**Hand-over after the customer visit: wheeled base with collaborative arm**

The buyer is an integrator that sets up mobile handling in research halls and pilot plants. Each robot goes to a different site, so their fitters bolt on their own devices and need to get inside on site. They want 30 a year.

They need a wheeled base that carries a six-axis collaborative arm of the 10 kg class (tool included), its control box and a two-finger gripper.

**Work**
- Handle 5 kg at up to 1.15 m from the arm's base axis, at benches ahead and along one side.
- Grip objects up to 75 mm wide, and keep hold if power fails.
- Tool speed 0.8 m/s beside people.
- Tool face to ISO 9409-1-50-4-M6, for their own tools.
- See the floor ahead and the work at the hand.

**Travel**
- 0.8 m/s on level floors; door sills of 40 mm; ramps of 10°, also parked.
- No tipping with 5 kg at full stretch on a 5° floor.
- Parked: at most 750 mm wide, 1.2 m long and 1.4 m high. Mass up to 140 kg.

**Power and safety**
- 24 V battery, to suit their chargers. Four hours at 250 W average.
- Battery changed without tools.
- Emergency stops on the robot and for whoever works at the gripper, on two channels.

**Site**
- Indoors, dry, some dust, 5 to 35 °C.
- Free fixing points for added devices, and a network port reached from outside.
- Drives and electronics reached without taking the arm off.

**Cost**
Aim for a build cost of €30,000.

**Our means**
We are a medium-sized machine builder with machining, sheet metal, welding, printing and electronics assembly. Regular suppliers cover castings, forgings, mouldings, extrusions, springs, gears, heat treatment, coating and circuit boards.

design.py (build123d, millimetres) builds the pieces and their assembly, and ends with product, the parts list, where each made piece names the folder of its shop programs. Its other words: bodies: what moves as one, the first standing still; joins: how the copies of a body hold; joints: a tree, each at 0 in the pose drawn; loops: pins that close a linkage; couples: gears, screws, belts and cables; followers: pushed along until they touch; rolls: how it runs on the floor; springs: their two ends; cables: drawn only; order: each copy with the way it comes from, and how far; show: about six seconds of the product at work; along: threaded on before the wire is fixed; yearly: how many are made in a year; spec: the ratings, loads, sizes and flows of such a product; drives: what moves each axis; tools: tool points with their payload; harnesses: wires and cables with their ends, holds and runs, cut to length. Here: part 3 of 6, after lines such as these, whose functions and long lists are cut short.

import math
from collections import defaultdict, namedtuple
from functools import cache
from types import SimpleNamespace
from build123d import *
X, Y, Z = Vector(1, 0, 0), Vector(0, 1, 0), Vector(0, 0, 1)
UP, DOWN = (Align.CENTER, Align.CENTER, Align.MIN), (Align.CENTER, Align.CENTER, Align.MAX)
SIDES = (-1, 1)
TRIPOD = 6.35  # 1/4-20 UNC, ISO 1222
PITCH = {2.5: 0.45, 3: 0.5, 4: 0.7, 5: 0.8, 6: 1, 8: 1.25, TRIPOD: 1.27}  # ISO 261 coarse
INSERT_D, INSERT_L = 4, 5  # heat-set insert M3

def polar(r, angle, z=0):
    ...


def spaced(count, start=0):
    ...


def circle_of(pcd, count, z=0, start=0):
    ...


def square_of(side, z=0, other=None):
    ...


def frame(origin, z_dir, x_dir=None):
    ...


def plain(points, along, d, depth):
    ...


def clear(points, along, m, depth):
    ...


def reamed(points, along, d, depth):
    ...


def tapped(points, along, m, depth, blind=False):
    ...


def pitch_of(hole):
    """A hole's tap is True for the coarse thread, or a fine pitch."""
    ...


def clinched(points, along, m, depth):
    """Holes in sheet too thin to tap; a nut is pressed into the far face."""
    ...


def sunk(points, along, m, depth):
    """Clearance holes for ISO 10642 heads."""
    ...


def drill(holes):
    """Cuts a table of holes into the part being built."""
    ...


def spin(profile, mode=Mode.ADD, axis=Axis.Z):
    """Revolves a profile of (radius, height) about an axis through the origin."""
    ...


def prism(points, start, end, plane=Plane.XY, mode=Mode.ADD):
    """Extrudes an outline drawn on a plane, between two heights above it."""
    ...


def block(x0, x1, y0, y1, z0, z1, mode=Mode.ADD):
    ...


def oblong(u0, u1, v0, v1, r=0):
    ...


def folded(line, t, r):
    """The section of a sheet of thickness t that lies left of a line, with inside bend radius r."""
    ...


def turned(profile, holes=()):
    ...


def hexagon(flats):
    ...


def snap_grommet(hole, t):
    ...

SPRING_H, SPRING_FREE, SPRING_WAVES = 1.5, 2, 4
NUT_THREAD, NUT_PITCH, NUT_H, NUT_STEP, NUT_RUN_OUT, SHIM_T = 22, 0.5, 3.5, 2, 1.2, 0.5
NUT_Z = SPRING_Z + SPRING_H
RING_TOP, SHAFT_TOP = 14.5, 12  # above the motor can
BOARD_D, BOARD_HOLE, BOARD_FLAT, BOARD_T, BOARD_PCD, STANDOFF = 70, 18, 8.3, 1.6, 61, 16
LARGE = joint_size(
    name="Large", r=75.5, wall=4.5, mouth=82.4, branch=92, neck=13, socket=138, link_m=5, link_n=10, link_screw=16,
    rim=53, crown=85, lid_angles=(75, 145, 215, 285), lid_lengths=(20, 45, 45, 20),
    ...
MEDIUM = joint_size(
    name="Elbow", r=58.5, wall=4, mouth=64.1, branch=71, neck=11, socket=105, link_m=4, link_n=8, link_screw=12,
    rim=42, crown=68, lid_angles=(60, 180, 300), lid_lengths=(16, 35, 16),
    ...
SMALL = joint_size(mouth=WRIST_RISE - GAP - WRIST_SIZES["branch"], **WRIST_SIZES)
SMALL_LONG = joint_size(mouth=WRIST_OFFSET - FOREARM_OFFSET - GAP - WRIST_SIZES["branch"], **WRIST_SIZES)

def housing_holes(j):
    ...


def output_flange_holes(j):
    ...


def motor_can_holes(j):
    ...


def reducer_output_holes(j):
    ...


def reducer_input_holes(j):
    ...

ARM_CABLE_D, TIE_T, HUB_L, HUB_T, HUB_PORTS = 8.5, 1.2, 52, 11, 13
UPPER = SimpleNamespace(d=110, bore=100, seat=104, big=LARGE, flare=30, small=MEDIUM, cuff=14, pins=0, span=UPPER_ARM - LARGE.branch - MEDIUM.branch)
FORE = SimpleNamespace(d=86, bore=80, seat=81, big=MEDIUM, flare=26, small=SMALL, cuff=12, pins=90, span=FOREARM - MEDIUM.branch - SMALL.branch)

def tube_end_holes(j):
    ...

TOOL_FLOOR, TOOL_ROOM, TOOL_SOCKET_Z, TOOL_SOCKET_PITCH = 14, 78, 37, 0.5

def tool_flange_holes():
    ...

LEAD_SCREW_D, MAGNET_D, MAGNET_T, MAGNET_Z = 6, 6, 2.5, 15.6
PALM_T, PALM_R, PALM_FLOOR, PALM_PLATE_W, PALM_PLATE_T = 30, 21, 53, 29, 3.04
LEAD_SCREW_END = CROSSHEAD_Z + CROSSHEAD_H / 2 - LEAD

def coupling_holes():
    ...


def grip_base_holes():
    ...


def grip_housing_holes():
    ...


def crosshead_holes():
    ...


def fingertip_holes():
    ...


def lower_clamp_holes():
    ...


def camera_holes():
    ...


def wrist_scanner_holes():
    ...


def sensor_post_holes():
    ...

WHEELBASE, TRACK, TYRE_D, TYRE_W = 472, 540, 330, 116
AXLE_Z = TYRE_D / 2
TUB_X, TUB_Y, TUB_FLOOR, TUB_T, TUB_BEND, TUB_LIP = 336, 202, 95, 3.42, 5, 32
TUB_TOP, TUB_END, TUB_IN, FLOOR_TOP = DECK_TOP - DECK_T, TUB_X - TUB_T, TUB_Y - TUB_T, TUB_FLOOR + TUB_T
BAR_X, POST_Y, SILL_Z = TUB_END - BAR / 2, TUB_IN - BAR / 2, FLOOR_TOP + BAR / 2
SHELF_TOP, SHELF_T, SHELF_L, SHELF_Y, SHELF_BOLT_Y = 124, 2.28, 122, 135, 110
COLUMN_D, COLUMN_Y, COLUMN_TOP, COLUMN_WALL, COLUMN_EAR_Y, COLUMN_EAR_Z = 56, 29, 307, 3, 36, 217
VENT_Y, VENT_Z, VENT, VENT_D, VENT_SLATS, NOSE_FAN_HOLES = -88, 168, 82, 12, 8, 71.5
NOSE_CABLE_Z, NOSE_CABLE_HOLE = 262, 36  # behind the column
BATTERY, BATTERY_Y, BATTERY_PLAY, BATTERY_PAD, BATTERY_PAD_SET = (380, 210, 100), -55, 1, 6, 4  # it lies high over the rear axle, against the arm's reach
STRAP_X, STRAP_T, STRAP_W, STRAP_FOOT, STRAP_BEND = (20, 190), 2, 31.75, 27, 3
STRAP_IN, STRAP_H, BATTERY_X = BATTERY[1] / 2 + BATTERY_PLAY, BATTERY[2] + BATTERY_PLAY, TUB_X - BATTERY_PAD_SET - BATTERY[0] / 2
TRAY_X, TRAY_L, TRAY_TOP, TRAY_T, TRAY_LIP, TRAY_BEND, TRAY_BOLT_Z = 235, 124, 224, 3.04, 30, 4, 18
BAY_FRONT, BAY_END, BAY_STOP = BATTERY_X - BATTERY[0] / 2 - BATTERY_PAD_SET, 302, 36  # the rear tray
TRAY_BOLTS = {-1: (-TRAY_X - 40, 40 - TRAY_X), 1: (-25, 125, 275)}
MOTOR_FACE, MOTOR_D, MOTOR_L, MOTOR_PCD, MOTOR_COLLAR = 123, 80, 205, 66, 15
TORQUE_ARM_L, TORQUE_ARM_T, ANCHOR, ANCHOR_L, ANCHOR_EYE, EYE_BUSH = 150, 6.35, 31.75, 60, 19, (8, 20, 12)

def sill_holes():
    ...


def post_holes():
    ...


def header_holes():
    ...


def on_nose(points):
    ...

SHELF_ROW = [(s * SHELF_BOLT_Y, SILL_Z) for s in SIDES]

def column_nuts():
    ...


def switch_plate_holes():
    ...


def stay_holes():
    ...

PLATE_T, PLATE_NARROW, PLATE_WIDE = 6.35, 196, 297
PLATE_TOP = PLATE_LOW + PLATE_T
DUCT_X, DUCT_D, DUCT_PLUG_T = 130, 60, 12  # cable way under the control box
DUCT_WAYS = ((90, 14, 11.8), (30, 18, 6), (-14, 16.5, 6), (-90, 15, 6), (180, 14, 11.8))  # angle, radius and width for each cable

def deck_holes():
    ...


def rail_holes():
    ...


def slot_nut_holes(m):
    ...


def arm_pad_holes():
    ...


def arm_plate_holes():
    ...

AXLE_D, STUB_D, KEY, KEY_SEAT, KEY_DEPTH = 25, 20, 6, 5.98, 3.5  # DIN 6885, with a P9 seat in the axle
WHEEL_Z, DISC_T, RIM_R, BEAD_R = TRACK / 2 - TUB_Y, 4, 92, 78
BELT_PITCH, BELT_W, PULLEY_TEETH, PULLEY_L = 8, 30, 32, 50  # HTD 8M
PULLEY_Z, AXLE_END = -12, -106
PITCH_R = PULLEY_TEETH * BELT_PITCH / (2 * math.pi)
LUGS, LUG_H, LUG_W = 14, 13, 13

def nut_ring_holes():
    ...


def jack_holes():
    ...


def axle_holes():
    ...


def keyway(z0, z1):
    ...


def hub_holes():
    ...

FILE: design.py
def make_tyre():
    """13 x 5.00-6 with staggered chevron lugs."""
    r, w = TYRE_D / 2, TYRE_W / 2
    outer = [(BEAD_R, 36), (BEAD_R, 44), (RIM_R - 1, 45), (RIM_R + 4, w - 3, 8), (116, w + 1, 50), (130, w - 1.5), (131, w), (133, w - 2), (r - LUG_H - 3, w - 7, 18)]
    inner = [(r - LUG_H - 9, w - 12, 14), (114, w - 5, 30), (RIM_R, 38)]
    flip = lambda half: [(p[0], -p[1], *p[2:]) for p in half[::-1]]
    stations = [(-7, 0, r, 0.8), (12, 8.5, r, 0.9), (32, 15, r - 1.5, 1), (48, 19, r - 4, 1.1), (w - 1, 21, r - 6, 1.2)]  # across, round, crest, width
    sections = []
    for z, angle, crest, width in stations:
        top, root = LUG_W * width / 2, r - LUG_H - 4 - 14 * (z / w) ** 4
        corners = [(root, -top - 3.5), (crest, -top), (crest, top), (root, top + 3.5)]
        sections.append(Wire.make_polygon([polar(a, angle + math.degrees(b / a), z) for a, b in corners]))
    lug = Solid.make_loft(sections)
    with BuildPart() as piece:
        spin(outer + [(r - LUG_H + 1, 0, 250)] + flip(outer) + flip(inner) + [(r - LUG_H - 6, 0, 250)] + inner)
        add([bar.rotate(Axis.Z, a + start) for bar, start in ((lug, 0), (lug.mirror(Plane.XY), 180 / LUGS)) for a in spaced(LUGS)])
    return piece.part


def make_pulley(flanged):
    """Its outer face is z = 0."""
    land = PITCH_R - 0.7
    teeth = [tuple(polar(land - depth, a + math.degrees(u / PITCH_R)))[:2] for a in spaced(PULLEY_TEETH) for u, depth in ((-3.1, 0), (-1.9, 3.4), (1.9, 3.4), (3.1, 0))]
    with BuildPart() as piece:
        prism(teeth, -BELT_W - 6, -2)
        Cylinder(22, PULLEY_L, align=DOWN)
        for z in (0, -BELT_W - 6) * flanged:
            spin(oblong(0, PITCH_R + 3, z - 2, z))
        Hole(STUB_D / 2)
        keyway(-PULLEY_L, 0)
        drill(pulley_holes())
    return piece.part


def pulley_holes():
    return tapped([(0, 22, 6 - PULLEY_L)], -Y, 6, 13)


def make_set_screw(length):
    with BuildPart() as piece:
        spin([(0, -length), (2, -length), (3, 1 - length), (3, 0), (0, 0)])
        prism(hexagon(3), -3, 0, mode=Mode.SUBTRACT)
    return piece.part


def make_belt():
    """Round two pulleys on the x axis."""
    def along(s, h):
        if s > WHEELBASE + math.pi * PITCH_R:
            return tuple(-v for v in along(s - WHEELBASE - math.pi * PITCH_R, h))
        turn = max(s - WHEELBASE, 0) / PITCH_R
        return min(s, WHEELBASE) - WHEELBASE / 2 + (PITCH_R + h) * math.sin(turn), (PITCH_R + h) * math.cos(turn)

    length, back = 2 * WHEELBASE + PULLEY_TEETH * BELT_PITCH, PITCH_R + 1.55
    teeth = [along((s + u) % length, h) for s in range(0, length, BELT_PITCH) for u, h in ((-2.8, -0.68), (-1.5, -3.8), (1.5, -3.8), (2.8, -0.68))]
    with BuildPart() as piece:
        prism(oblong(-WHEELBASE / 2 - back, WHEELBASE / 2 + back, -back, back, back), -BELT_W / 2, BELT_W / 2)
        prism(teeth, -BELT_W / 2, BELT_W / 2, mode=Mode.SUBTRACT)
    return piece.part


def gearmotor_holes():
    return tapped(circle_of(MOTOR_PCD, 4, 0, 45), -Z, 6, 10)


def make_gearmotor():
    """Its mounting face is z = 0: gearhead, motor, and the hood over brake and encoder."""
    r = MOTOR_D / 2
    return turned([(17.6, 0), (r, 0), (r, -72), (r - 2, -72), (r - 2, -170), (r - 5, -170), (r - 5, -MOTOR_L, 3), (0, -MOTOR_L), (0, -34.2), (17.6, -34.2)], gearmotor_holes())


def collar_holes():
    return tapped([(17.5, 0, MOTOR_COLLAR - 4.5)], -X, 6, 5)


def make_gearmotor_output():
    with BuildPart() as piece:
        floor = TUB_Y + AXLE_END - MOTOR_FACE - 2
        spin([(STUB_D / 2, MOTOR_COLLAR), (17.5, MOTOR_COLLAR), (17.5, -34), (0, -34), (0, floor), (STUB_D / 2, floor)])
        keyway(floor, MOTOR_COLLAR)
        drill(collar_holes())
    return piece.part


# A gearmotor hangs on its axle. Only its torque goes to the floor, through an arm with a rubber bush, so nothing has to be lined up
EYE = Vector(FLOOR_TOP + ANCHOR_EYE - AXLE_Z, TORQUE_ARM_L, (TORQUE_ARM_T - EYE_BUSH[2]) / 2)
ANCHOR_MIDDLE = EYE + Vector(ANCHOR / 2 - ANCHOR_EYE, 0, -ANCHOR / 2)


def motor_bolts():
    return clear(circle_of(MOTOR_PCD, 4, TORQUE_ARM_T, 45), -Z, 6, TORQUE_ARM_T)


def torque_arm_eye():
    return reamed([(EYE.X, EYE.Y, TORQUE_ARM_T)], -Z, EYE_BUSH[1], TORQUE_ARM_T)


def make_torque_arm():
    eye, big, small = Vector(EYE.X, EYE.Y), MOTOR_D / 2 + 3, ANCHOR_EYE - 2
    heading, spread = math.degrees(math.atan2(eye.Y, eye.X)), math.degrees(math.acos((big - small) / eye.length))
    with BuildPart() as piece:
        with BuildSketch():
            Circle(big)
            with Locations(eye):
                Circle(small)
            Polygon(polar(big, heading - spread), eye + polar(small, heading - spread), eye + polar(small, heading + spread), polar(big, heading + spread), align=None)
        extrude(amount=TORQUE_ARM_T)
        drill(motor_bolts() + torque_arm_eye() + plain([(0, 0, 0)], Z, 38, TORQUE_ARM_T))
    return piece.part


def make_eye_bush():
    bore, outside, length = EYE_BUSH
    r, sleeve = outside / 2 + 0.02, bore / 2 + 2.5
    return turned([(bore / 2 + 0.1, 0), (sleeve, 0), (sleeve, 2), (r, 2), (r, length - 2), (sleeve, length - 2), (sleeve, length), (bore / 2 + 0.1, length)])


def anchor_feet():
    return tapped([ANCHOR_MIDDLE + (-ANCHOR / 2, s * 20, 0) for s in SIDES], X, 6, 15, True)


def anchor_holes():
    return anchor_feet() + tapped([EYE], -Z, 8, 21, True)


def make_motor_anchor():
    with BuildPart() as piece:
        with Locations(ANCHOR_MIDDLE):
            Box(ANCHOR, ANCHOR_L, ANCHOR)
        drill(anchor_holes())
    return piece.part


# ---------------------------------------------------------------- battery and electronics
def make_battery():
    length, width, height = BATTERY
    with BuildPart() as piece:
        prism(oblong(-length / 2, length / 2, -width / 2, width / 2, 8), 0, height)
        fillet(piece.faces().sort_by(Axis.Z)[-1].edges(), 3)
        prism([(length / 2 + u, height - v) for u, v in ((0, 24), (-8, 24), (-8, 10), (-28, 10), (-28, 50), (0, 50))], -55, 55, Plane.XZ, Mode.SUBTRACT)  # grip
    return piece.part


def strap_bolts(x):
    return clear([(x, BATTERY_Y + s * (STRAP_IN + 16), -TRAY_T) for s in SIDES], Z, 4, TRAY_T)


def strap_holes():
    return clinched([(0, h.at.Y - BATTERY_Y, 0) for h in strap_bolts(0)], Z, 4, STRAP_T)


def make_battery_pad():
    with BuildPart() as piece:
        Box(30, 160, BATTERY_PAD, align=DOWN)
    return piece.part


def make_battery_strap():
    y, z = STRAP_IN, STRAP_H
    with BuildPart() as piece:
        prism(folded([(-y - STRAP_FOOT, 0), (-y, 0), (-y, z), (y, z), (y, 0), (y + STRAP_FOOT, 0)], STRAP_T, STRAP_BEND), -STRAP_W / 2, STRAP_W / 2, Plane.YZ)
        drill(strap_holes())
    return piece.part


UNITS = {  # cased units on two mounting flanges: size along x, y and z
    "Computer": (116, 170, 58), "Wheel driver": (100, 130, 36), "Fuse block": (84, 100, 34), "Contactor": (44, 44, 56),
    "Arm supply": (150, 190, 66), "Brake resistor": (40, 150, 24)}
UNIT_FLANGE, SWITCH_STEM, SWITCH_DEPTH, SERVICE_DEPTH, PANEL_STUD = 2, 22, 50, 30, 13
TRAY_UNITS = {-1: {"Computer": Pos(-TRAY_X, -70)}, 1: {"Wheel driver": Pos(34, 135) * Rot(0, 0, 90), "Contactor": Pos(152, 135), "Fuse block": Pos(252, 122)}}


def unit_bolts(name, z=UNIT_FLANGE):
    length, width, _ = UNITS[name]
    return square_of(length - 20, z, width + 12) if length > 50 else circle_of(width + 12, 2, z, 90)


def cased_unit(name, fins=0):
    length, width, height = UNITS[name]
    with BuildPart() as piece:
        prism(oblong(-length / 2, length / 2, -width / 2, width / 2, 3), 0, height)
        prism(oblong(-length / 2, length / 2, -width / 2 - 12, width / 2 + 12, 3), 0, UNIT_FLANGE)
        if fins:
            with Locations((0, 0, height)), GridLocations(0, (width - 10) / fins, 1, fins):
                Box(length, 6, 12, mode=Mode.SUBTRACT)
        drill(clear(unit_bolts(name), -Z, 4, UNIT_FLANGE))
    return piece.part


def tray_holes(end):
    return (clinched([Plane(at).from_local_coords(p) for name, at in TRAY_UNITS[end].items() for p in unit_bolts(name, 0)], -Z, 4, TRAY_T)
            + [h for side in SIDES for h in clinched([(x, side * TUB_IN, TRAY_BOLT_Z) for x in TRAY_BOLTS[end]], Y * -side, 4, TRAY_T)])


def tray_channel(start, end):
    prism(folded([(-TUB_IN, TRAY_LIP), (-TUB_IN, -TRAY_T), (TUB_IN, -TRAY_T), (TUB_IN, TRAY_LIP)], TRAY_T, TRAY_BEND), start, end, Plane.YZ)


def make_front_tray():
    with BuildPart() as piece:
        tray_channel(-TRAY_X - TRAY_L / 2, TRAY_L / 2 - TRAY_X)
        drill(tray_holes(-1))
    return piece.part


def make_rear_tray():
    """The battery slides in over it and stops at its front lip; both lips stiffen it."""
    relief = TRAY_T + TRAY_BEND + 1
    with BuildPart() as piece:
        tray_channel(BAY_FRONT - TRAY_T + relief, BAY_END - relief)
        prism(folded([(BAY_END, -22), (BAY_END, 0), (BAY_FRONT, 0), (BAY_FRONT, BAY_STOP)], TRAY_T, TRAY_BEND), relief - TUB_IN, TUB_IN - relief, Plane.XZ)
        prism(oblong(STRAP_X[0] + 25, STRAP_X[1] - 25, BATTERY_Y - 70, BATTERY_Y + 70, 15), -TRAY_T, 0, mode=Mode.SUBTRACT)
        drill(tray_holes(1) + [h for x in STRAP_X for h in strap_bolts(x)])
    return piece.part


def make_fan(size, holes):
    """Frame, struts and hub; the blades are left out"""
    with BuildPart() as piece:
        prism(oblong(-size / 2, size / 2, -size / 2, size / 2, 5), 0, 25)
        spin(oblong(0.2 * size, size / 2 - 2, 0, 25), Mode.SUBTRACT)
        with PolarLocations(0, 2, 45, 180):
            Box(size, 5, 3, align=UP)
        drill(plain(square_of(holes), Z, 4.4, 25))
    return piece.part


def panel_body(collar, height, depth):
    """A unit for a 22 mm panel hole: its collar stands on z = 0."""
    return [(0, -depth), (10.5, -depth), (10.5, -PANEL_STUD), (11, -PANEL_STUD), (11, 0), (collar / 2, 0), (collar / 2, height, 1), (5.05, height), (5.05, -8), (0, -8)]


def make_stop_button():
    return turned(panel_body(29.5, 11, 45))


def make_stop_head():
    return turned([(0, -3), (5, -3), (5, 20), (20, 20), (20, 34, 7), (0, 34)])


def make_reset_cap():
    return turned([(0, -5), (5, -5), (5, 14), (11, 14), (11, 17, 1), (0, 17)])


def make_main_switch():
    return turned(panel_body(32, 5, SWITCH_STEM))


def make_contact_block():
    with BuildPart() as piece:
        prism(oblong(-20, 20, -24, 24, 2), -SWITCH_DEPTH, -13)
        Cylinder(10.5, SWITCH_STEM, align=DOWN, mode=Mode.SUBTRACT)
    return piece.part


def make_switch_knob():
    with BuildPart() as piece:
        spin([(0, -8), (5, -8), (5, 5.2), (14, 5.2), (13, 10), (0, 10)])
        prism(oblong(-14, 14, -4, 4, 3), 10, 20)
    return piece.part


def make_charge_socket():
    with BuildPart() as piece:
        spin([(0, -30), (10.5, -30), (10.5, -PANEL_STUD), (11, -PANEL_STUD), (11, 0), (0, 0)])
        prism(oblong(-12, 12, -19, 19, 3), 0, 16)
    return piece.part


def make_service_socket():
    """An RJ45 feed-through (IEC 60603-7) with its cap on."""
    return turned([(0, -SERVICE_DEPTH), (10.5, -SERVICE_DEPTH), (10.5, -PANEL_STUD), (11, -PANEL_STUD), (11, 0), (14.5, 0), (14.5, 4), (13, 4), (13, 14, 2), (0, 14)])


def make_aerial():
    return turned([(0, -PANEL_STUD), (11, -PANEL_STUD), (11, 0), (20, 0), (20, 5), (17, 8), (15, 48, 8), (0, 48)])


def make_stop_receiver():
    with BuildPart() as piece:
        prism(oblong(-22, 22, -18, 18, 5), 0, 20)
        fillet(piece.faces().sort_by(Axis.Z)[-1].edges(), 3)
        spin(oblong(0, 11, -PANEL_STUD, 0))
    return piece.part


def make_socket_bail():
    with BuildPart() as piece:
        prism(folded([(-19, 4), (-19, 24), (19, 24), (19, 4)], 5, 6), 6, 12, Plane.YZ)
    return piece.part


# ---------------------------------------------------------------- the nose
SCANNER_X, SCANNER_W, SCANNER_BASE, SCANNER_H = -426, 50, 46, 79
PERCH_T, PERCH_FRONT, PERCH_BACK, PERCH_TOP, PERCH_EAR, NOSE_CAMERA_X = 3.04, -450, -394, 213, 34, -440
SHELF_SPARES, COLUMN_LIP, COLUMN_BEND = [*((-382 - 30 * k, 74) for k in range(3)), (SCANNER_X, 105)], 1.5, 22  # spare holes for other sensors; the hood stands over the column's sides
PERCH_HOLE, PERCH_HOLE_Z = 20, SHELF_TOP + 26  # for the scanner's lead


def scanner_holes():
    return tapped([(-12, s * 20, 0) for s in SIDES], Z, 3, 6)


def scanner_bolts(z, depth):
    return clear([(SCANNER_X + h.at.X, h.at.Y, z) for h in scanner_holes()], Z, 3, depth)


def perch_bolts(z):
    return [(SCANNER_X + 4, s * PERCH_EAR, z) for s in SIDES]


def column_bolts(z):
    return [(-TUB_X - 34, s * COLUMN_EAR_Y, z) for s in SIDES]


def shelf_holes():
    return clinched(perch_bolts(SHELF_TOP) + column_bolts(SHELF_TOP), -Z, 4, SHELF_T)


def make_shelf():
    front = -TUB_X - SHELF_L
    with BuildPart() as piece:
        prism(folded([(-TUB_X, SILL_Z - 9), (-TUB_X, SHELF_TOP), (-TUB_X - 20, SHELF_TOP)], SHELF_T, 3.5), -SHELF_Y, SHELF_Y, Plane.XZ)
        prism([(front, -SHELF_Y, 35), (-TUB_X - 20, -SHELF_Y), (-TUB_X - 20, SHELF_Y), (front, SHELF_Y, 35)], SHELF_TOP - SHELF_T, SHELF_TOP)
        drill(shelf_holes() + scanner_bolts(SHELF_TOP - SHELF_T, SHELF_T) + clear(on_nose(SHELF_ROW), -X, 4, SHELF_T))
        drill(clear([(x, s * y, SHELF_TOP) for x, y in SHELF_SPARES for s in SIDES], -Z, 3, SHELF_T))
    return piece.part


def perch_camera_holes():
    return clear([(NOSE_CAMERA_X, h.at.Y, PERCH_TOP - PERCH_T) for h in camera_holes()], Z, TRIPOD, PERCH_T)


def make_sensor_perch():
    with BuildPart() as piece:
        prism(folded([(PERCH_FRONT, SHELF_TOP), (PERCH_BACK, SHELF_TOP), (PERCH_BACK, PERCH_TOP), (PERCH_FRONT, PERCH_TOP)], PERCH_T, 3.8), -28, 28, Plane.XZ)
        prism(oblong(SCANNER_X - 6, SCANNER_X + 14, -PERCH_EAR - 7, PERCH_EAR + 7, 3), SHELF_TOP, SHELF_TOP + PERCH_T)
        drill(scanner_bolts(SHELF_TOP, PERCH_T) + clear(perch_bolts(SHELF_TOP), Z, 4, PERCH_T) + perch_camera_holes() + plain([(PERCH_BACK, 0, PERCH_HOLE_Z)], -X, PERCH_HOLE, PERCH_T))
    return piece.part

def make_perch_grommet():
    return snap_grommet(PERCH_HOLE, PERCH_T)


def make_nose_grommet():
    return snap_grommet(NOSE_CABLE_HOLE, TUB_T)


def make_nose_scanner():
    with BuildPart() as piece:
        prism(oblong(-SCANNER_W / 2, SCANNER_W / 2, -SCANNER_W / 2, SCANNER_W / 2, 3), 0, SCANNER_BASE)
        block(-SCANNER_W, 0.6 - SCANNER_W / 2, -15, 15, 14, 34, Mode.SUBTRACT)
        prism([(10, 0), (SCANNER_W / 2, 0), (SCANNER_W / 2, SCANNER_BASE - 2), (SCANNER_W / 2 - 4, SCANNER_BASE - 2)], -SCANNER_W / 2 - 2, SCANNER_W / 2 + 2, Plane.XZ)  # gussets
        with Locations(*square_of(SCANNER_W - 8, SCANNER_BASE)):
            Cylinder(2.5, 1.5, align=UP)
        drill(scanner_holes())
    return piece.part


def make_scanner_dome():
    return turned([(0, SCANNER_BASE), (24, SCANNER_BASE), (23, SCANNER_H, 2), (0, SCANNER_H)])


def make_nose_column():
    """It covers the sensors' leads on their way into the tub."""
    front, w = -TUB_X - COLUMN_D, COLUMN_WALL
    inside = [(front + w, SHELF_TOP), (-TUB_X, SHELF_TOP), (-TUB_X, COLUMN_TOP - w), (front + w, COLUMN_TOP - w, COLUMN_BEND - w)]
    with BuildPart() as piece:
        prism([(front, SHELF_TOP), (-TUB_X, SHELF_TOP), (-TUB_X, COLUMN_TOP), (front, COLUMN_TOP, COLUMN_BEND)], -COLUMN_Y - COLUMN_LIP, COLUMN_Y + COLUMN_LIP, Plane.XZ)
        for y in (-COLUMN_Y - COLUMN_LIP, COLUMN_Y):
            prism(inside, y, y + COLUMN_LIP, Plane.XZ, Mode.SUBTRACT)
        prism(oblong(-COLUMN_EAR_Y - 7, COLUMN_EAR_Y + 7, COLUMN_EAR_Z - 12, COLUMN_EAR_Z + 12, 4), -TUB_X - 4, -TUB_X, Plane.YZ)
        prism([(-TUB_X - 44, -COLUMN_EAR_Y - 7, 4), (-TUB_X, -COLUMN_EAR_Y - 7), (-TUB_X, COLUMN_EAR_Y + 7), (-TUB_X - 44, COLUMN_EAR_Y + 7, 4)], SHELF_TOP, SHELF_TOP + w)
        prism(inside, w - COLUMN_Y, COLUMN_Y - w, Plane.XZ, Mode.SUBTRACT)
        drill(clear([h.at for h in column_nuts()], -X, 4, 4) + clear(column_bolts(SHELF_TOP), Z, 4, w))
        drill(plain([(front, 0, SHELF_TOP + 26)], X, 26, w) + plain([(-TUB_X - 34, COLUMN_Y, NOSE_CABLE_Z - 18)], -Y, 20, w))
    return piece.part


def make_louvre():
    """Its back is z = 0, y is up."""
    half, pitch, back = VENT / 2, (VENT - 2) / VENT_SLATS, 8.5
    with BuildPart() as piece:
        prism(oblong(-half, half, -half, half, 3), 0, back)
        for k in range(VENT_SLATS):
            low = 1 - half + k * pitch
            prism([(low, back), (low + pitch - 2, back), (low + 1.5, VENT_D), (low, VENT_D)], 1 - half, half - 1, Plane.YZ)
            if k:
                block(10 - half, half - 10, low - 3.5, low, 0, VENT_D, Mode.SUBTRACT)
        drill(plain(square_of(NOSE_FAN_HOLES), Z, INSERT_D, 7.3))
    return piece.part


# ---------------------------------------------------------------- control box: its back faces the arm, its door the tail
BOX_BACK, BOX_FRONT, BOX_Y, BOX_LOW, BOX_TOP, BOX_T, BOX_BEND, BOX_LIP = 24, 223, 230, 492, 790, 1.52, 1.6, 16
BOX_MID, BOX_MID_Z = (BOX_BACK + BOX_FRONT) / 2, (BOX_LOW + BOX_TOP) / 2
DOOR_GAP, DOOR_D, DOOR_INSET = 3, 20, 2
DOOR_X = BOX_FRONT + DOOR_GAP + DOOR_D
GRILLE_X, GRILLE_Z, GRILLE, GRILLE_T, GRILLE_SLOTS, BOX_FAN_HOLES = 102, 712, 146, 7, 10, 124.5
FILTER_T = 3
HATCH_X, HATCH_Z, HATCH_W, HATCH_H, HATCH_T = 115, 546, 124, 76, 3.04
HATCH_ROW = [(HATCH_X + a * 69, HATCH_Z + b * 33) for a in SIDES for b in SIDES] + [(HATCH_X, HATCH_Z + b * 44) for b in SIDES]
BUTTON_Y, BUTTON_Z = 205, 771
HANDLE_X, HANDLE_L, HANDLE_H, HANDLE_T = 130, 140, 52, 14
STAND_L, STAND_T, STAND_OUT, STAND_FOOT, STAND_HEAD, STAND_TAB = 194, 3.04, 176, 49, 30, 30
STAND_BOLT, STAND_BOLT_Y = 58, 148
CARRIER_T = 4.76
CARRIER_X = BOX_BACK + BOX_T + CARRIER_T
CARRIER_LOW, STUD_Y, STUD_Z, CARRIER_STUDS = 598, 150, BOX_LOW + 42, (-205, -28, 205)  # the electronics fill the upper part, and the cables hang below them
BOX_UNITS = {"Arm supply": (85, 690), "Brake resistor": (0, STUD_Z)}  # y and z on the carrier and on the heat plate
CONTROL_Y, CONTROL_Z, CONTROL_W, CONTROL_H, CONTROL_EDGE = -111, 686, 170, 140, 6  # the control board
RJ45_X, RJ45_Y, RJ45_PEGS, RJ45_PEG_D = 34, -59.5, 11.43, 3.25  # the two pegs of its RJ45 jack
TERMINAL_ROW_Y, TERMINALS = -50, {  # the board's row of safety terminals: reference, place along the row, and nets
    "radio": ("J5", -69, ("TEST_A", "RADIO_A", "TEST_B", "RADIO_B", "+24V", "GND")), "wheels": ("J6", -42, ("COIL+", "COIL-", "TEST_A", "MIRROR", "TORQUE+", "TORQUE-")),
    "deck": ("J7", -19, ("TEST_A", "DECK_A", "TEST_B", "DECK_B")), "reset": ("J8", -4, ("TEST_B", "RESTART")), "box": ("J9", 11, ("TEST_A", "BOX_A", "TEST_B", "BOX_B"))}
BOX_DUCT = (DUCT_X, 0)
ARM_PLUG, ARM_PLUG_EXIT = (82, -58), Vector(42, 0, 26)  # the arm cable's socket in the floor, and where the cable leaves its angled plug
RECEIVER_X, BOX_STOP_X, RESET_X, BOX_STOP_Z, MOUNT_H = 76, 125, 175, 617, 5  # on the far side
COIL_X, COIL_R, COIL_LEVELS, COIL_PITCH, COIL_LOW = 135, 106, 4, 16, 13  # the arm cable's spare length, in an outer and an inner row
COMB_W, COMB_T, COMB_FOOT, COMB_BOLT = 22, 10, 3, 13
LOCK_Y, LOCK_Z = -170, BOX_TOP - 46
HINGE_X, HINGE_Y, HINGE_D, HINGE_L = BOX_FRONT + DOOR_GAP / 2, BOX_Y + 5, 8, 24


def stand_heads(z):
    return [(BOX_MID + e * (STAND_L / 2 - 20), s * (STAND_OUT - STAND_HEAD / 2), z) for e in SIDES for s in SIDES]


def handle_bolts(z):
    return [(HANDLE_X, s * (HANDLE_L - HANDLE_T) / 2, z) for s in SIDES]


def button_points(x):
    return [(x, s * BUTTON_Y, BUTTON_Z) for s in SIDES]


def heat_plate_studs(x):
    return [(x, s * STUD_Y, STUD_Z) for s in SIDES]


def carrier_studs(x):
    return [(x, y, CARRIER_LOW + 9) for y in CARRIER_STUDS]


def stud_holes():
    return plain(heat_plate_studs(BOX_BACK) + carrier_studs(BOX_BACK), X, 5, BOX_T)


def make_box_shell():
    line = [(BOX_FRONT, BOX_TOP - BOX_LIP), (BOX_FRONT, BOX_TOP), (BOX_BACK, BOX_TOP), (BOX_BACK, BOX_LOW), (BOX_FRONT, BOX_LOW), (BOX_FRONT, BOX_LOW + BOX_LIP)]
    with BuildPart() as piece:
        prism(folded(line, BOX_T, BOX_BEND), BOX_T - BOX_Y, BOX_Y - BOX_T, Plane.XZ)
        drill(clear(stand_heads(BOX_LOW), Z, 5, BOX_T) + clear(handle_bolts(BOX_TOP), -Z, 6, BOX_T) + clear(button_points(BOX_BACK), X, 5, BOX_T) + stud_holes())
        drill(plain([(*BOX_DUCT, BOX_LOW)], Z, DUCT_D, BOX_T) + plain([(*ARM_PLUG, BOX_LOW)], Z, 20.3, BOX_T))
    return piece.part


def box_fan_points(y):
    return [(GRILLE_X + p.X, y, GRILLE_Z + p.Y) for p in square_of(BOX_FAN_HOLES)]


def box_side(holes=()):
    with BuildPart() as piece:
        prism(oblong(BOX_BACK, BOX_FRONT, BOX_LOW, BOX_TOP, BOX_BEND + BOX_T), -BOX_T, 0, Plane.XZ)
        prism(oblong(HATCH_X - HATCH_W / 2, HATCH_X + HATCH_W / 2, HATCH_Z - HATCH_H / 2, HATCH_Z + HATCH_H / 2, 2), -BOX_T, 0, Plane.XZ, Mode.SUBTRACT)
        drill(clear([(x, 0, z) for x, z in HATCH_ROW], Y, 3, BOX_T) + clear(box_fan_points(0), Y, 3, BOX_T) + plain([(GRILLE_X, 0, GRILLE_Z)], Y, 130, BOX_T))
        drill(holes)
    return piece.part


def make_box_side():
    return box_side()


def make_far_box_side():
    return box_side(plain([(x, 0, BOX_STOP_Z) for x in (RECEIVER_X, BOX_STOP_X, RESET_X)], Y, 22.3, BOX_T))  # IEC 60947-5-1


def hatch_holes():
    return tapped([(x, 0, z) for x, z in HATCH_ROW], Y, 3, HATCH_T)


def make_hatch():
    with BuildPart() as piece:
        prism(oblong(HATCH_X - 76, HATCH_X + 76, HATCH_Z - 49, HATCH_Z + 49, 3), -HATCH_T, 0, Plane.XZ)
        drill(hatch_holes())
    return piece.part


def make_box_door():
    y, low, top, edge, relief = BOX_Y, BOX_LOW + DOOR_INSET, BOX_TOP - DOOR_INSET, DOOR_X - DOOR_D, BOX_T + BOX_BEND + 1
    with BuildPart() as piece:
        prism(folded([(edge, low), (DOOR_X, low), (DOOR_X, top), (edge, top)], BOX_T, BOX_BEND), relief - y, y - relief, Plane.XZ)
        prism(folded([(edge, -y), (DOOR_X, -y), (DOOR_X, y), (edge, y)], BOX_T, BOX_BEND), low + relief, top - relief)
        drill(plain([(DOOR_X, LOCK_Y, LOCK_Z)], -X, 22.3, BOX_T))
    return piece.part


def hinge_leaf(way, z0, z1):
    Cylinder(HINGE_D / 2, z1 - z0, align=UP if z0 >= 0 else DOWN)
    block(way * 2, way * 17, BOX_Y - HINGE_Y, BOX_Y - HINGE_Y + 3, z0, z1)


def make_hinge_pin_leaf():
    with BuildPart() as piece:
        hinge_leaf(-1, -HINGE_L, 0)
        Cylinder(2, 16, align=UP)
    return piece.part


def make_hinge_socket_leaf():
    with BuildPart() as piece:
        hinge_leaf(1, 0, HINGE_L)
        Cylinder(2.06, 17, align=UP, mode=Mode.SUBTRACT)
    return piece.part


def make_door_lock():
    return turned([(4.05, -18), (11, -18), (11, 0), (14, 0), (13, 4), (7.05, 4), (7.05, -4), (4.05, -4)])


LOCK_REACH, TONGUE_T, LOCK_FLATS = DOOR_X - BOX_FRONT + BOX_T, 3, 6
LOCK_END = LOCK_REACH + TONGUE_T - 0.3


def make_lock_spindle():
    with BuildPart() as piece:
        spin([(0, -LOCK_END), (4, -LOCK_END), (4, -3.95), (7, -3.95), (7, 4), (0, 4)])
        for s in SIDES:
            block(-4, 4, s * LOCK_FLATS / 2, s * 4, -LOCK_END, -LOCK_REACH, Mode.SUBTRACT)
        block(-7, 7, -1, 1, 1, 4, Mode.SUBTRACT)
        drill(tapped([(0, 0, -LOCK_END)], Z, 4, 10))
    return piece.part


def make_lock_tongue():
    with BuildPart() as piece:
        prism(oblong(-8, 39, -8, 8, 4), -LOCK_REACH - TONGUE_T, -LOCK_REACH)
        prism([(2, -LOCK_REACH), (8, -LOCK_REACH - 2), (8, -LOCK_REACH)], 12, 39, Plane.YZ, Mode.SUBTRACT)  # the ramp draws the door onto its cushions
        block(-4.05, 4.05, -LOCK_FLATS / 2 - 0.05, LOCK_FLATS / 2 + 0.05, -LOCK_REACH - TONGUE_T, -LOCK_REACH, Mode.SUBTRACT)
    return piece.part


def make_door_cushion():
    with BuildPart() as piece:
        block(0, 1.5 * DOOR_GAP, 10 - BOX_Y, BOX_Y - 10, -6, 6)  # squeezed by a third
    return piece.part


def make_grille():
    """Its back is z = 0, y is up."""
    half = GRILLE / 2
    with BuildPart() as piece:
        prism(oblong(-half, half, -half, half, 4), 0, GRILLE_T)
        chamfer(piece.faces().sort_by(Axis.Z)[-1].edges(), 1.5)
        block(-55, 55, -59, 59, 0, FILTER_T, Mode.SUBTRACT)  # room for the filter mat
        with GridLocations(0, 12, 1, GRILLE_SLOTS):
            Box(108, 8.5, 3 * GRILLE_T, mode=Mode.SUBTRACT)
        drill(plain(square_of(BOX_FAN_HOLES), Z, INSERT_D, INSERT_L + 1))
    return piece.part


def make_filter_mat():
    with BuildPart() as piece:
        prism(oblong(-54.8, 54.8, -58.8, 58.8, 1), 0, FILTER_T)
    return piece.part


WALL_BUTTON = [(0, 0), (7, 0), (7, 7), (12, 7), (12, 11), (11, 12), (0, 12)]


def wall_button_holes():
    return tapped([(0, 0, 0)], Z, 5, 7.2, True)


def make_wall_button():
    return turned(WALL_BUTTON, wall_button_holes())


def handle_holes():
    return tapped([(0, p[1], 0) for p in handle_bolts(0)], Z, 6, 12)


def make_handle():
    half = HANDLE_L / 2
    with BuildPart() as piece:
        prism(folded([(half, 0), (half, HANDLE_H), (-half, HANDLE_H), (-half, 0)], HANDLE_T, 10), -10, 10, Plane.YZ)
        fillet([e for f in piece.faces().filter_by(Axis.X) for e in f.edges() if e.center().Z > 1], 4)
        drill(handle_holes())
    return piece.part


def stand_holes():
    return clinched([(e * (STAND_L / 2 - 20), STAND_OUT - STAND_HEAD / 2, BOX_LOW - PLATE_TOP) for e in SIDES], -Z, 5, STAND_T)


def make_box_stand():
    half, height, bend = STAND_L / 2, BOX_LOW - PLATE_TOP, STAND_T + 4
    line = [(STAND_TAB - half, height), (-half, height), (-half, 0), (half, 0), (half, height), (half - STAND_TAB, height)]
    inner, head = STAND_OUT - STAND_FOOT, STAND_OUT - STAND_HEAD
    with BuildPart() as piece:
        prism(folded(line, STAND_T, 3), -STAND_OUT, -inner, Plane.XZ)
        prism([(inner, bend), (head, height - bend), (head, height), (inner, height)], -half, half, Plane.YZ, Mode.SUBTRACT)
        drill(stand_holes() + clear([(e * STAND_BOLT, STAND_BOLT_Y, 0) for e in SIDES], Z, 6, STAND_T))
    return piece.part


def box_unit_frame(name):
    return frame((CARRIER_X, *BOX_UNITS[name]), X, Z)


def carrier_bolts():
    return sunk(button_points(CARRIER_X), -X, 5, CARRIER_T)


def box_unit_threads(name):
    return tapped([Plane(box_unit_frame(name)).from_local_coords(p) for p in unit_bolts(name, 0)], -X, 4, CARRIER_T)


CONTROL_AT = frame((CARRIER_X + STANDOFF, CONTROL_Y, CONTROL_Z), X, Y)


def control_posts(z):
    return [Vector(a * (CONTROL_W / 2 - CONTROL_EDGE), b * (CONTROL_H / 2 - CONTROL_EDGE), z) for a in (-1, 0, 1) for b in (-1, 0, 1)]


def make_control_board():
    with BuildPart() as piece:
        prism(oblong(-CONTROL_W / 2, CONTROL_W / 2, -CONTROL_H / 2, CONTROL_H / 2, 3), 0, BOARD_T)
        drill(plain(control_posts(BOARD_T), -Z, 3.2, BOARD_T) + plain([(RJ45_X + s * RJ45_PEGS / 2, RJ45_Y, BOARD_T) for s in SIDES], -Z, RJ45_PEG_D, BOARD_T))
    return piece.part


def carrier_holes():
    return carrier_bolts() + box_unit_threads("Arm supply") + tapped([Plane(CONTROL_AT).from_local_coords(p) for p in control_posts(-STANDOFF)], -X, 3, CARRIER_T)


def make_carrier():
    (y, z), (height, width, _) = BOX_UNITS["Arm supply"], UNITS["Arm supply"]
    windows = [(y, z, width / 2, height / 2), *((CONTROL_Y + s * (CONTROL_W / 4 - 2), CONTROL_Z, CONTROL_W / 4, CONTROL_H / 2) for s in SIDES)]  # behind the supply and the board
    with BuildPart() as piece:
        prism(oblong(-218, 218, CARRIER_LOW, BOX_TOP - 8, 4), CARRIER_X - CARRIER_T, CARRIER_X, Plane.YZ)
        for y, z, w, h in windows:
            prism(oblong(y - w + 12, y + w - 12, z - h + 12, z + h - 12, 15), CARRIER_X - CARRIER_T, CARRIER_X, Plane.YZ, Mode.SUBTRACT)
        drill(carrier_holes() + clear(carrier_studs(CARRIER_X), -X, 5, CARRIER_T))
    return piece.part


def make_heat_plate():
    """It spreads the brake resistor's heat into the box's back"""
    half = UNITS["Brake resistor"][0] / 2
    with BuildPart() as piece:
        prism(oblong(-STUD_Y - 12, STUD_Y + 12, STUD_Z - half, STUD_Z + half, 4), CARRIER_X - CARRIER_T, CARRIER_X, Plane.YZ)
        drill(box_unit_threads("Brake resistor") + clear(heat_plate_studs(CARRIER_X), -X, 5, CARRIER_T))
    return piece.part


def make_arm_socket():
    with BuildPart() as piece:
        prism(hexagon(24), 0, 4)
        spin([(0, -9), (10, -9), (10, 5), (8.5, 5), (8.5, 15), (0, 15)])
    return piece.part


def make_arm_plug():
    with BuildPart() as piece:
        spin([(0, 15.6), (8.5, 15.6), (8.5, 5), (10.5, 5), (10.5, 37, 3), (0, 37)])
        with Locations(frame((0, 0, ARM_PLUG_EXIT.Z), X)):
            Cylinder(7.5, ARM_PLUG_EXIT.X, align=UP)
    return piece.part


def make_duct_grommet():
    r = DUCT_D / 2
    barbs = [p for z in (-PLATE_T - 0.2, -BOX_T - 0.2) for p in ((r, z - 2), (r + 0.5, z), (r, z))]  # one for the arm plate, one for the box's floor
    return turned([(r - 2.5, TUB_TOP - PLATE_TOP - 1, 1.5), (r, TUB_TOP - PLATE_TOP - 1, 0.8), *barbs, (r, 0), (r + 4, 0), (r + 4, 2.5, 1), (r - 2.5, 2.5, 2)])


def make_duct_plug():
    """Foam that closes a duct round the cables, which slip in from its rim"""
    with BuildPart() as piece:
        with BuildSketch():
            Circle(DUCT_D / 2 - 1)
            for angle, r, width in DUCT_WAYS:
                SlotCenterPoint(polar(DUCT_D / 2, angle), polar(r, angle), width, mode=Mode.SUBTRACT)
        extrude(amount=DUCT_PLUG_T)
    return piece.part


def make_cable_comb():
    """Each turn of the coil snaps into a seat of its own"""
    half = COMB_W / 2
    with BuildPart() as piece:
        prism(oblong(-COMB_BOLT - 7, COMB_BOLT + 7, -half, half, 4), 0, COMB_FOOT)
        prism([(-half, 0), (half, 0), *((s * half, COIL_LOW + (COIL_LEVELS - 0.5) * COIL_PITCH, 3) for s in (1, -1))], -COMB_T / 2, COMB_T / 2, Plane.YZ)
        seats = [(COMB_T / 2, row * COIL_PITCH / 2, COIL_LOW + k * COIL_PITCH) for row in SIDES for k in range(COIL_LEVELS)]
        drill(plain(seats, -X, ARM_CABLE_D, COMB_T) + clear([(e * COMB_BOLT, 0, COMB_FOOT) for e in SIDES], -Z, 4, COMB_FOOT))
    return piece.part


def make_tie_mount():
    with BuildPart() as piece:
        prism(oblong(-10, 10, -10, 10, 2), 0, 1.5)
        block(-5, 5, -5, 5, 0, MOUNT_H)
        block(-2.6, 2.6, -6, 6, 1.5, 3.5, Mode.SUBTRACT)
    return piece.part


def make_tube_mount():
    """Its foam back takes the curve of either tube's bore."""
    r = (UPPER.bore + FORE.bore) / 4
    with BuildPart() as piece:
        prism(oblong(-14, 14, -5, 5, 2), 0, 1.5)
        block(-5, 5, -4, 4, 0, MOUNT_H)
        block(-2.6, 2.6, -6, 6, 1.5, 3.5, Mode.SUBTRACT)
        with Locations(frame(Z * r, X, Z)):
            Cylinder(r, 30, mode=Mode.INTERSECT)
    return piece.part


# ================================================================ the pieces
PIECES, PLACES, BODIES = {}, defaultdict(list), {"chassis": []}
JOINS, JOINTS, COUPLES, LOOPS, FOLLOWERS, SPRINGS, DRIVES, ORDER = [], [], [], [], [], [], [], []
AL, SHEET_AL, CAST_AL, SHEET_STEEL = "aluminium 6061-T6", "aluminium 5052-H32", "aluminium A356", "steel DC01"  # the castings are A356-T6
BRIGHT, BLACK, BLACK_ANODISED = "anodised aluminium", "#1c1c1e paint", "#1c1c1e anodised"
ARM_GREY, LID_BLUE, TUB_GREY, BOX_GREY, BUMPER_GREY = "#6c6d6f paint", "#7fb0d4 paint", "#434b50 paint", "#6a6b68 paint", "#666d74 paint"


def threads(holes):
    return [{"male": False, "d": h.d, "pitch": pitch_of(h), "from": h.at, "to": h.at + h.along * h.depth} for h in holes if h.tap]


def thread(male, d, pitch, z0, z1):
    return {"male": male, "d": d, "pitch": pitch, "from": [0, 0, z0], "to": [0, 0, z1]}


def made(name, material, finish, holes=(), more=()):
    listed = threads(holes) + list(more)
    PIECES[name] = {"folder": name.lower().replace(" ", "_"), "material": material, "finish": finish, **({"threads": listed} if listed else {})}


def bought(name, what, material, finish, grams, holes=(), more=(), **words):
    listed = threads(holes) + list(more)
    PIECES[name] = {"bought": what, "material": material, "finish": finish, "grams": grams, **({"threads": listed} if listed else {}), **words}


for j in (LARGE, MEDIUM, SMALL):
    made(f"{j.name} housing", CAST_AL, ARM_GREY, housing_holes(j))
    made(f"{j.name} lid", "PA12", LID_BLUE)
    made(f"{j.name} gasket", "rubber EPDM", "black rubber")
    made(f"{j.name} band", "rubber EPDM", "black rubber")
    made(f"{j.name} slide ring", "acetal (POM)", "black plastic")
    made(f"{j.name} output flange", *(("steel C45", "bright steel") if j is LARGE else (AL, "aluminium")), output_flange_holes(j))
    made(f"{j.name} cable tube", AL, "aluminium")
    made(f"{j.name} motor can", AL, "aluminium", motor_can_holes(j))
    made(f"{j.name} rotor shaft", "steel C45", "bright steel", more=[thread(True, NUT_THREAD, NUT_PITCH, j.can_top + SHAFT_TOP, j.can_top + NUT_Z + NUT_RUN_OUT)])
    bought(f"{j.name} clutch spring", f"wave spring washer 25 x 35 x {j.spring}, {SPRING_WAVES} waves, free height {SPRING_FREE}, {j.squeeze} N at {SPRING_H}", "spring steel", "blackened steel", round(3.6 * j.spring, 1), flexible=True)
    reducer = f"strain wave reducer, high-torque short hollow unit {j.gear}, 100 to 1, bore {j.bore}, sealed, with crossed roller output bearing and input bearing"
    bought(f"{j.name} reducer case", reducer, "alloy steel", "grey steel", j.gear_grams[0])
    bought(f"{j.name} reducer output", reducer, "bearing steel", "bright steel", j.gear_grams[1], reducer_output_holes(j))
    bought(f"{j.name} reducer input", reducer, "alloy steel", "bright steel", j.gear_grams[2], reducer_input_holes(j))
    motor = f"frameless torque motor {j.motor} x {j.stack}, bore {j.rotor_bore}, {j.motor_nm} N m, {3 * j.motor_nm:g} N m peak, {j.speed * 100 // 6} rpm, 48 V"
    bought(f"{j.name} stator", motor, "electrical steel and copper", "copper", sum(j.motor_grams[:2]))
    bought(f"{j.name} rotor", motor, "steel and magnets", "nickel", j.motor_grams[2])
made("Long wrist housing", CAST_AL, ARM_GREY, housing_holes(SMALL_LONG))
made("Elbow bend", CAST_AL, ARM_GREY)
made("Foot", AL, BRIGHT)
for link, t in (("Upper arm", UPPER), ("Forearm", FORE)):
    made(f"{link} tube", AL, BRIGHT)
    made(f"{link} flare", AL, BRIGHT, tube_end_holes(t.big))
    made(f"{link} cuff", AL, BRIGHT, tube_end_holes(t.small))
made("Tool flange", AL, BRIGHT, tool_flange_holes())
made("Brake star", "alloy steel 42CrMo4", "bright steel")
made("Clutch plate", "phosphor bronze", "bronze")
made("Clutch nut", "steel C45", "bright steel", more=[thread(False, NUT_THREAD, NUT_PITCH, NUT_H, NUT_RUN_OUT)])
bought("Clutch shim", f"shim washer DIN 988 25 x 35 x {SHIM_T}", "steel", "bright steel", 1.8)
made("Wire guide", "PA12", "white plastic")
made("Drive board", "FR4", "green")
made("Tool board", "FR4", "green")
SOLENOID = "pull solenoid 48 V, 2 W, stroke 3, with a spring that pushes its locking pin out"
bought("Brake solenoid", SOLENOID, "steel and copper", "zinc steel", 9)
bought("Brake pin", SOLENOID, "hardened steel", "bright steel", 1.2)
bought("Motor encoder ring", "axial multipole encoder ring 43, bore 38, 54 pole pairs", "ferrite", "blackened steel", 6)
bought("Output encoder ring", "absolute two-track nonius encoder ring 34.5, bore 18 H7, 32 and 31 pole pairs", "steel and ferrite", "blackened steel", 8)
STEADY_BEARING = "thin section bearing R1212, 19.05 x 25.4 x 3.97, radial, shielded, greased, 1 kN"
bought("Inner ring R1212", STEADY_BEARING, "bearing steel", "bright steel", 2.2)
bought("Outer ring R1212", STEADY_BEARING, "bearing steel", "bright steel", 2.6)
REAR_BEARING = "thin section bearing 30 x 42 x 7, radial, sealed, 2.9 kN"
bought("Inner ring 6806", REAR_BEARING, "bearing steel", "bright steel", 10.2)
bought("Outer ring 6806", REAR_BEARING, "bearing steel", "bright steel", 14.8)
bought("Standoff", f"male-female hexagon standoff M3 x {STANDOFF} + 4.5, brass", "brass", "brass", 3, more=[thread(True, 3, 0.5, 0, -4.5), thread(False, 3, 0.5, STANDOFF, STANDOFF - 7)])
bought("Board spacer", "spacer sleeve 3.2 x 6 x 3, nylon", "PA6", "white plastic", 0.1)
bought("Tool socket", "M8 panel socket, 8 pins, IEC 61076-2-104", "brass", "nickel", 5, more=[thread(True, 8, TOOL_SOCKET_PITCH, 0, -6), thread(True, 8, 1, 3, 7)])
bought("Tool plug", "M8 angled plug, 8 pins, field-wired", "TPU", "black plastic", 6, more=[thread(False, 8, 1, 0, 4.6)])

made("Gripper coupling", AL, BLACK_ANODISED, coupling_holes())
made("Gripper base", AL, BLACK_ANODISED, grip_base_holes())
made("Gripper housing", AL, BLACK_ANODISED, grip_housing_holes())
made("Palm plate", AL, BLACK_ANODISED)
made("Lead screw", "stainless steel 303", "stainless steel", more=[thread(True, LEAD_SCREW_D, PITCH[LEAD_SCREW_D], LEAD_SCREW_END, PALM_FLOOR - 0.5)])
made("Crosshead", "brass C360", "brass", crosshead_holes())
made("Knuckle", "aluminium 7075-T6", BLACK_ANODISED)
made("Outer link", "aluminium 7075-T6", BLACK_ANODISED)
made("Inner link", "aluminium 7075-T6", BLACK_ANODISED)
made("Finger spring", "spring steel", "blackened steel")
made("Finger", "aluminium 7075-T6", BRIGHT)
made("Fingertip", "aluminium 7075-T6", BLACK_ANODISED, fingertip_holes())
made("Finger pad", "rubber NBR", "black rubber")
made("Gripper board", "FR4", "green")
GRIPPER_MOTOR = "frameless torque motor 50 x 14, bore 26, 0.42 N m"
bought("Gripper stator", GRIPPER_MOTOR, "laminated silicon steel", "steel", 69.3)
bought("Gripper windings", GRIPPER_MOTOR, "copper, potted", "copper", 43)
bought("Gripper rotor", GRIPPER_MOTOR, "steel ring with neodymium magnets", "nickel", 48.8)
bought("Encoder magnet", "disc magnet 6 x 2.5, magnetised across its diameter", "neodymium", "nickel", 0.5)
bought("Gripper spacer", "spacer sleeve 3.2 x 6 x 1.5, nylon", "PA6", "white plastic", 0.04)
bought("Gripper bush", "strain relief bush for a 5 mm hole and 3.6 mm cable", "rubber EPDM", "black rubber", 0.2)
made("Upper clamp", AL, BRIGHT)
made("Lower clamp", AL, BRIGHT, lower_clamp_holes())
made("Sensor post", AL, BRIGHT, sensor_post_holes())
made("Scanner plate", SHEET_AL, BRIGHT)
DEPTH_CAMERA = "stereo depth camera 90 x 25 x 25, USB-C, 5 V 2 W"
bought("Depth camera", DEPTH_CAMERA, "aluminium", "#d4d6d8 paint", 66, camera_holes())
bought("Camera screw", "button head screw 1/4-20 UNC x 3/8", "stainless steel", "stainless steel", 3.5, more=[thread(True, TRIPOD, PITCH[TRIPOD], 0, -9.5)])
bought("Camera window", DEPTH_CAMERA, "PC", "black plastic", 6)
bought("Wrist scanner", "360 degree laser scanner 77 x 77 x 39, USB, 5 V 2 W", "PC", "#2a2c2e plastic", 190, wrist_scanner_holes())

made("Tub", SHEET_AL, TUB_GREY)
made("Sill", AL, "aluminium", sill_holes())
made("Corner post", AL, "aluminium", post_holes())
made("Header", AL, "aluminium", header_holes())
made("Nose panel", SHEET_AL, TUB_GREY)
made("Tail panel", SHEET_AL, TUB_GREY)
made("Tail door", SHEET_AL, TUB_GREY)
made("Belly plate", SHEET_AL, TUB_GREY)
bought("Thumb screw", "knurled thumb screw DIN 464 M4 x 16", "stainless steel", "stainless steel", 9, more=[thread(True, 4, PITCH[4], 0, -16)])
made("Switch plate", AL, BLACK, switch_plate_holes())
made("Bumper", "mild steel S235", BUMPER_GREY)
made("Bumper stay", "mild steel S235", BUMPER_GREY, stay_holes())
bought("Bumper cap", "ribbed end plug for 1 inch tube", "LDPE", "black plastic", 2)
made("Deck", AL, BLACK, deck_holes())
made("Rail", "aluminium 6063-T6", BRIGHT, rail_holes())
made("Arm pad", AL, BLACK, arm_pad_holes())
made("Arm plate", AL, BLACK, arm_plate_holes())
made("Bearing housing", AL, "aluminium")
made("Nut ring", "mild steel S235", "zinc steel", nut_ring_holes())
made("Axle", "steel C45", "zinc steel", axle_holes())
made("Idle axle", "steel C45", "zinc steel", axle_holes())
made("Belt jack", AL, BLACK_ANODISED, jack_holes())
made("Wheel hub", "aluminium 7075-T6", "aluminium", hub_holes())
made("Axle cap", "stainless steel 303", "stainless steel")
made("Torque arm", AL, "aluminium")
made("Motor anchor", AL, "aluminium", anchor_holes())
bought("Eye bush", "bonded bush 8 x 20 x 12, elastomer between steel sleeves", "steel", "zinc steel", 12)
made("Battery strap", SHEET_STEEL, "zinc steel")
bought("Battery pad", "self-adhesive foam strip 160 x 30 x 6", "foam", "black foam", 4)
made("Front tray", SHEET_AL, "aluminium")
made("Rear tray", SHEET_AL, "aluminium")
made("Shelf", "structural steel S355", BLACK)
made("Sensor perch", SHEET_AL, BRIGHT)
made("Nose column", "PA12", BLACK)
made("Louvre", "PA12", "#c9c7c2 plastic")
WHEEL = "pneumatic wheel 13 x 5.00-6, lug tyre on a steel rim, 4 holes on 100, 130 kg"
bought("Tyre", WHEEL, "rubber", "#171717 rubber", 2500)
bought("Rim", WHEEL, "steel", "#0e0e10 paint", 1250)
bought("Axle seal", "rotary shaft seal 25 x 40 x 7, type A, nbr", "rubber NBR", "black rubber", 9)
bought("Pulley", "timing pulley HTD 8M, 32 teeth, 30 mm belt, bore 20, keyway, aluminium", "aluminium", "aluminium", 480, pulley_holes())
bought("Idle pulley", "timing pulley HTD 8M, 32 teeth, 30 mm belt, bore 20, keyway, aluminium, without flanges", "aluminium", "aluminium", 440, pulley_holes())
bought("Belt", "timing belt round-tooth 8 mm, 30 wide, endless, 1200 long, 150 teeth", "rubber", "black rubber", 172, flexible=True)
GEARMOTOR = "brushless planetary gear motor 80 mm, 24 V, 400 W, 64 to 1, 58 rpm, 56 N m, 80 N m peak, keyed hollow output, holding brake, Hall sensors"
bought("Gearmotor", GEARMOTOR, "steel and copper", "black paint", 4300, gearmotor_holes())
bought("Gearmotor output", GEARMOTOR, "alloy steel", "bright steel", 250, collar_holes())
for length in (20, 32):
    bought(f"Key {length}", f"parallel key DIN 6885 A 6 x 6 x {length}", "steel C45", "bright steel", round(0.27 * length, 1))
for m in (6, 8):
    bought(f"Slot nut M{m}", f"T-slot nut for profile, slot 8, M{m}, steel", "steel", "zinc steel", 12, slot_nut_holes(m))
bought("Battery", "flat LiFePO4 battery 25.6 V, 50 Ah, with protection circuit, thermistor, 50 A fuse and a charge port fused at 15 A", "ABS and cells", "#22303c plastic", 12000)
bought("Computer", "fanless computer 24 V, 45 W, with inertial unit, two network ports and a wireless card on an SMA socket", "aluminium", "black paint", 1400)
bought("Wheel driver", "two-channel brushless motor driver 24 V, 2 x 30 A, with precharge, safe torque off, inhibit input and brake outputs", "aluminium", "aluminium", 450)
bought("Fuse block", "fuse block 32 V, 100 A, eight fuses and a negative bus", "PA6", "black plastic", 260)
bought("Contactor", "DC contactor 24 V coil, 100 A, with suppressor and mirror contact", "PA6", "black plastic", 320)
bought("Nose fan", "axial fan 80 x 80 x 25, 24 V, 2 W, 64 m3/h", "PBT", "black plastic", 85)
PANEL_THREAD = [thread(True, 22, 1.5, -PANEL_STUD, 0)]
STOP_BUTTON, MAIN_SWITCH, CHARGE_SOCKET = "emergency stop button 22 mm, 40 mm head, twist release, 2 NC, one-piece body", "rotary main switch operator 22 mm, two positions", "charge socket 22 mm, 20 A, with two pilot contacts, cap and bail"
bought("Stop button", STOP_BUTTON, "PA6", "yellow plastic", 40, more=PANEL_THREAD)
bought("Stop head", STOP_BUTTON, "PA6", "red plastic", 14)
RESET_BUTTON = "push button 22 mm, spring return, 1 NO, one-piece body"
bought("Reset button", RESET_BUTTON, "PA6", "black plastic", 30, more=PANEL_THREAD)
bought("Reset cap", RESET_BUTTON, "PA6", "blue plastic", 3)
bought("Main switch", MAIN_SWITCH, "PA6", "black plastic", 20, more=PANEL_THREAD)
bought("Contact block", "clip-on main switch contact block 48 x 40 x 37, 48 V DC, 63 A", "PA6", "black plastic", 110)
bought("Switch knob", MAIN_SWITCH, "PA6", "black plastic", 8)
bought("Charge socket", CHARGE_SOCKET, "PC", "#8c1c24 plastic", 45, more=PANEL_THREAD)
bought("Socket bail", CHARGE_SOCKET, "PA6", "black plastic", 4)
bought("Aerial", "dome aerial 2.4 and 5 GHz, 40 x 48, on a 22 mm stud, with its coax lead", "ABS", "black plastic", 45, more=PANEL_THREAD)
bought("Service socket", "RJ45 feed-through socket 22 mm, Cat6, with cap", "PA6", "black plastic", 22, more=PANEL_THREAD)
bought("Stop receiver", "receiver of a two-channel radio emergency stop, 24 V, 1 W, on a 22 mm stud, sold with its belt-worn sender", "PC", "black plastic", 60, more=PANEL_THREAD)
bought("Panel nut", "panel nut M22 x 1.5", "brass", "nickel", 6, more=[thread(False, 22, 1.5, 0, 5)])
NOSE_SCANNER = "laser scanner 50 x 50 x 79, 240 degrees, USB, 5 V 2.5 W"
bought("Nose scanner", NOSE_SCANNER, "aluminium", "#b4b6ba paint", 120, scanner_holes())
bought("Scanner dome", NOSE_SCANNER, "PC", "black plastic", 40)

made("Box shell", SHEET_STEEL, BOX_GREY)
made("Box side", SHEET_STEEL, BOX_GREY)
made("Far box side", SHEET_STEEL, BOX_GREY)
made("Box door", SHEET_STEEL, BOX_GREY)
made("Hatch", SHEET_AL, BOX_GREY, hatch_holes())
made("Box stand", SHEET_STEEL, BOX_GREY)
made("Carrier", AL, "aluminium", carrier_holes())
made("Heat plate", AL, "aluminium", box_unit_threads("Brake resistor"))
made("Control board", "FR4", "green")
made("Grille", "PA12", "#3a3b3c plastic")
made("Cable comb", "PA12", "black plastic")
made("Filter mat", "foam", "black foam")
made("Wall button", AL, BRIGHT, wall_button_holes())
bought("Handle", "bridge handle 140 x 52, M6 inserts", "PA6-GF30", "black plastic", 70, handle_holes())
bought("Box fan", "axial fan 140 x 140 x 25, 24 V, 3 W, 155 m3/h", "PBT", "black plastic", 190)
bought("Arm supply", "DC converter 24 V to 48 V, 1000 W", "aluminium", "aluminium", 1900)
bought("Brake resistor", "braking resistor 4.7 ohm, 100 W, aluminium clad", "aluminium", "aluminium", 300)
HINGE, LOCK = "weld-on lift-off flag hinge 8 x 48", "quarter-turn cabinet lock 22 mm with tongue"
bought("Hinge pin leaf", HINGE, "mild steel S235", BOX_GREY, 19)
bought("Hinge socket leaf", HINGE, "mild steel S235", BOX_GREY, 16)
bought("Door lock", LOCK, "zinc", "chrome", 40, more=[thread(True, 22, 1.5, -18, 0)])
bought("Lock spindle", LOCK, "zinc", "chrome", 14, tapped([(0, 0, -LOCK_END)], Z, 4, 10))
bought("Lock tongue", "tongue for a quarter-turn cabinet lock", "steel", "zinc steel", 13)
bought("Door cushion", "self-adhesive foam strip 440 x 12 x 4.5", "foam", "black foam", 3)
bought("Cable bush", "strain relief bush for a 12 mm hole and 8.5 mm cable", "rubber EPDM", "black rubber", 2)
bought("Arm socket", "M17 panel socket, 4 pins, 14 A, screened", "zinc", "nickel", 35, more=[thread(True, 20, 1.5, -9, 0), thread(True, 17, 1, 5, 15)])
bought("Arm plug", "M17 angled plug, 4 pins, 14 A, screened", "zinc", "nickel", 70, more=[thread(False, 17, 1, 5, 15.6)])
bought("Gland nut", "lock nut for a cable gland M20 x 1.5", "PA6", "black plastic", 2, more=[thread(False, 20, 1.5, 0, 5)])
bought("Duct grommet", "push-in cable grommet 60 x 28", "TPE", "black plastic", 16)
bought("Perch grommet", "snap-in rubber grommet for a 20 mm hole", "rubber EPDM", "black rubber", 1)
bought("Nose grommet", "snap-in rubber grommet for a 36 mm hole", "rubber EPDM", "black rubber", 3)
made("Duct plug", "foam", "black foam")
bought("Tie mount", "adhesive cable tie mount 20 x 20", "PA6", "black plastic", 1)
bought("Tube mount", "adhesive cable tie mount 28 x 10", "PA6", "black plastic", 0.7)
bought("Forearm tie", "cable tie 300 x 3.6", "PA6", "#c8c8c4 plastic", 1.4, flexible=True)
bought("Upper arm tie", "cable tie 370 x 3.6", "PA6", "#c8c8c4 plastic", 1.8, flexible=True)
bought("Mast clip", "loop clamp for an 8.5 mm bundle, 9.5 wide, for an M4 screw", "PA6", "black plastic", 0.8)
bought("Lead saddle", "self-adhesive locking clamp 24 x 14 for a 4 mm cable", "PA6", "black plastic", 1)
bought("USB hub", "powered USB hub 52 x 28 x 11, 5 V", "ABS", "#202126 plastic", 18)
bought("Hub plug", "moulded USB-C plug of a ready-made lead", "PVC", "black plastic", 3)
bought("Scanner plug", "metal-shelled USB-C plug of the scanner's lead", "aluminium", "aluminium", 3)
bought("USB coupler", "USB-A plug and socket of an extension lead", "PVC", "black plastic", 14)
bought("Lead coupler", "in-line coupler 8.5 x 32 of an extension lead", "PVC", "#4a4c55 plastic", 4)
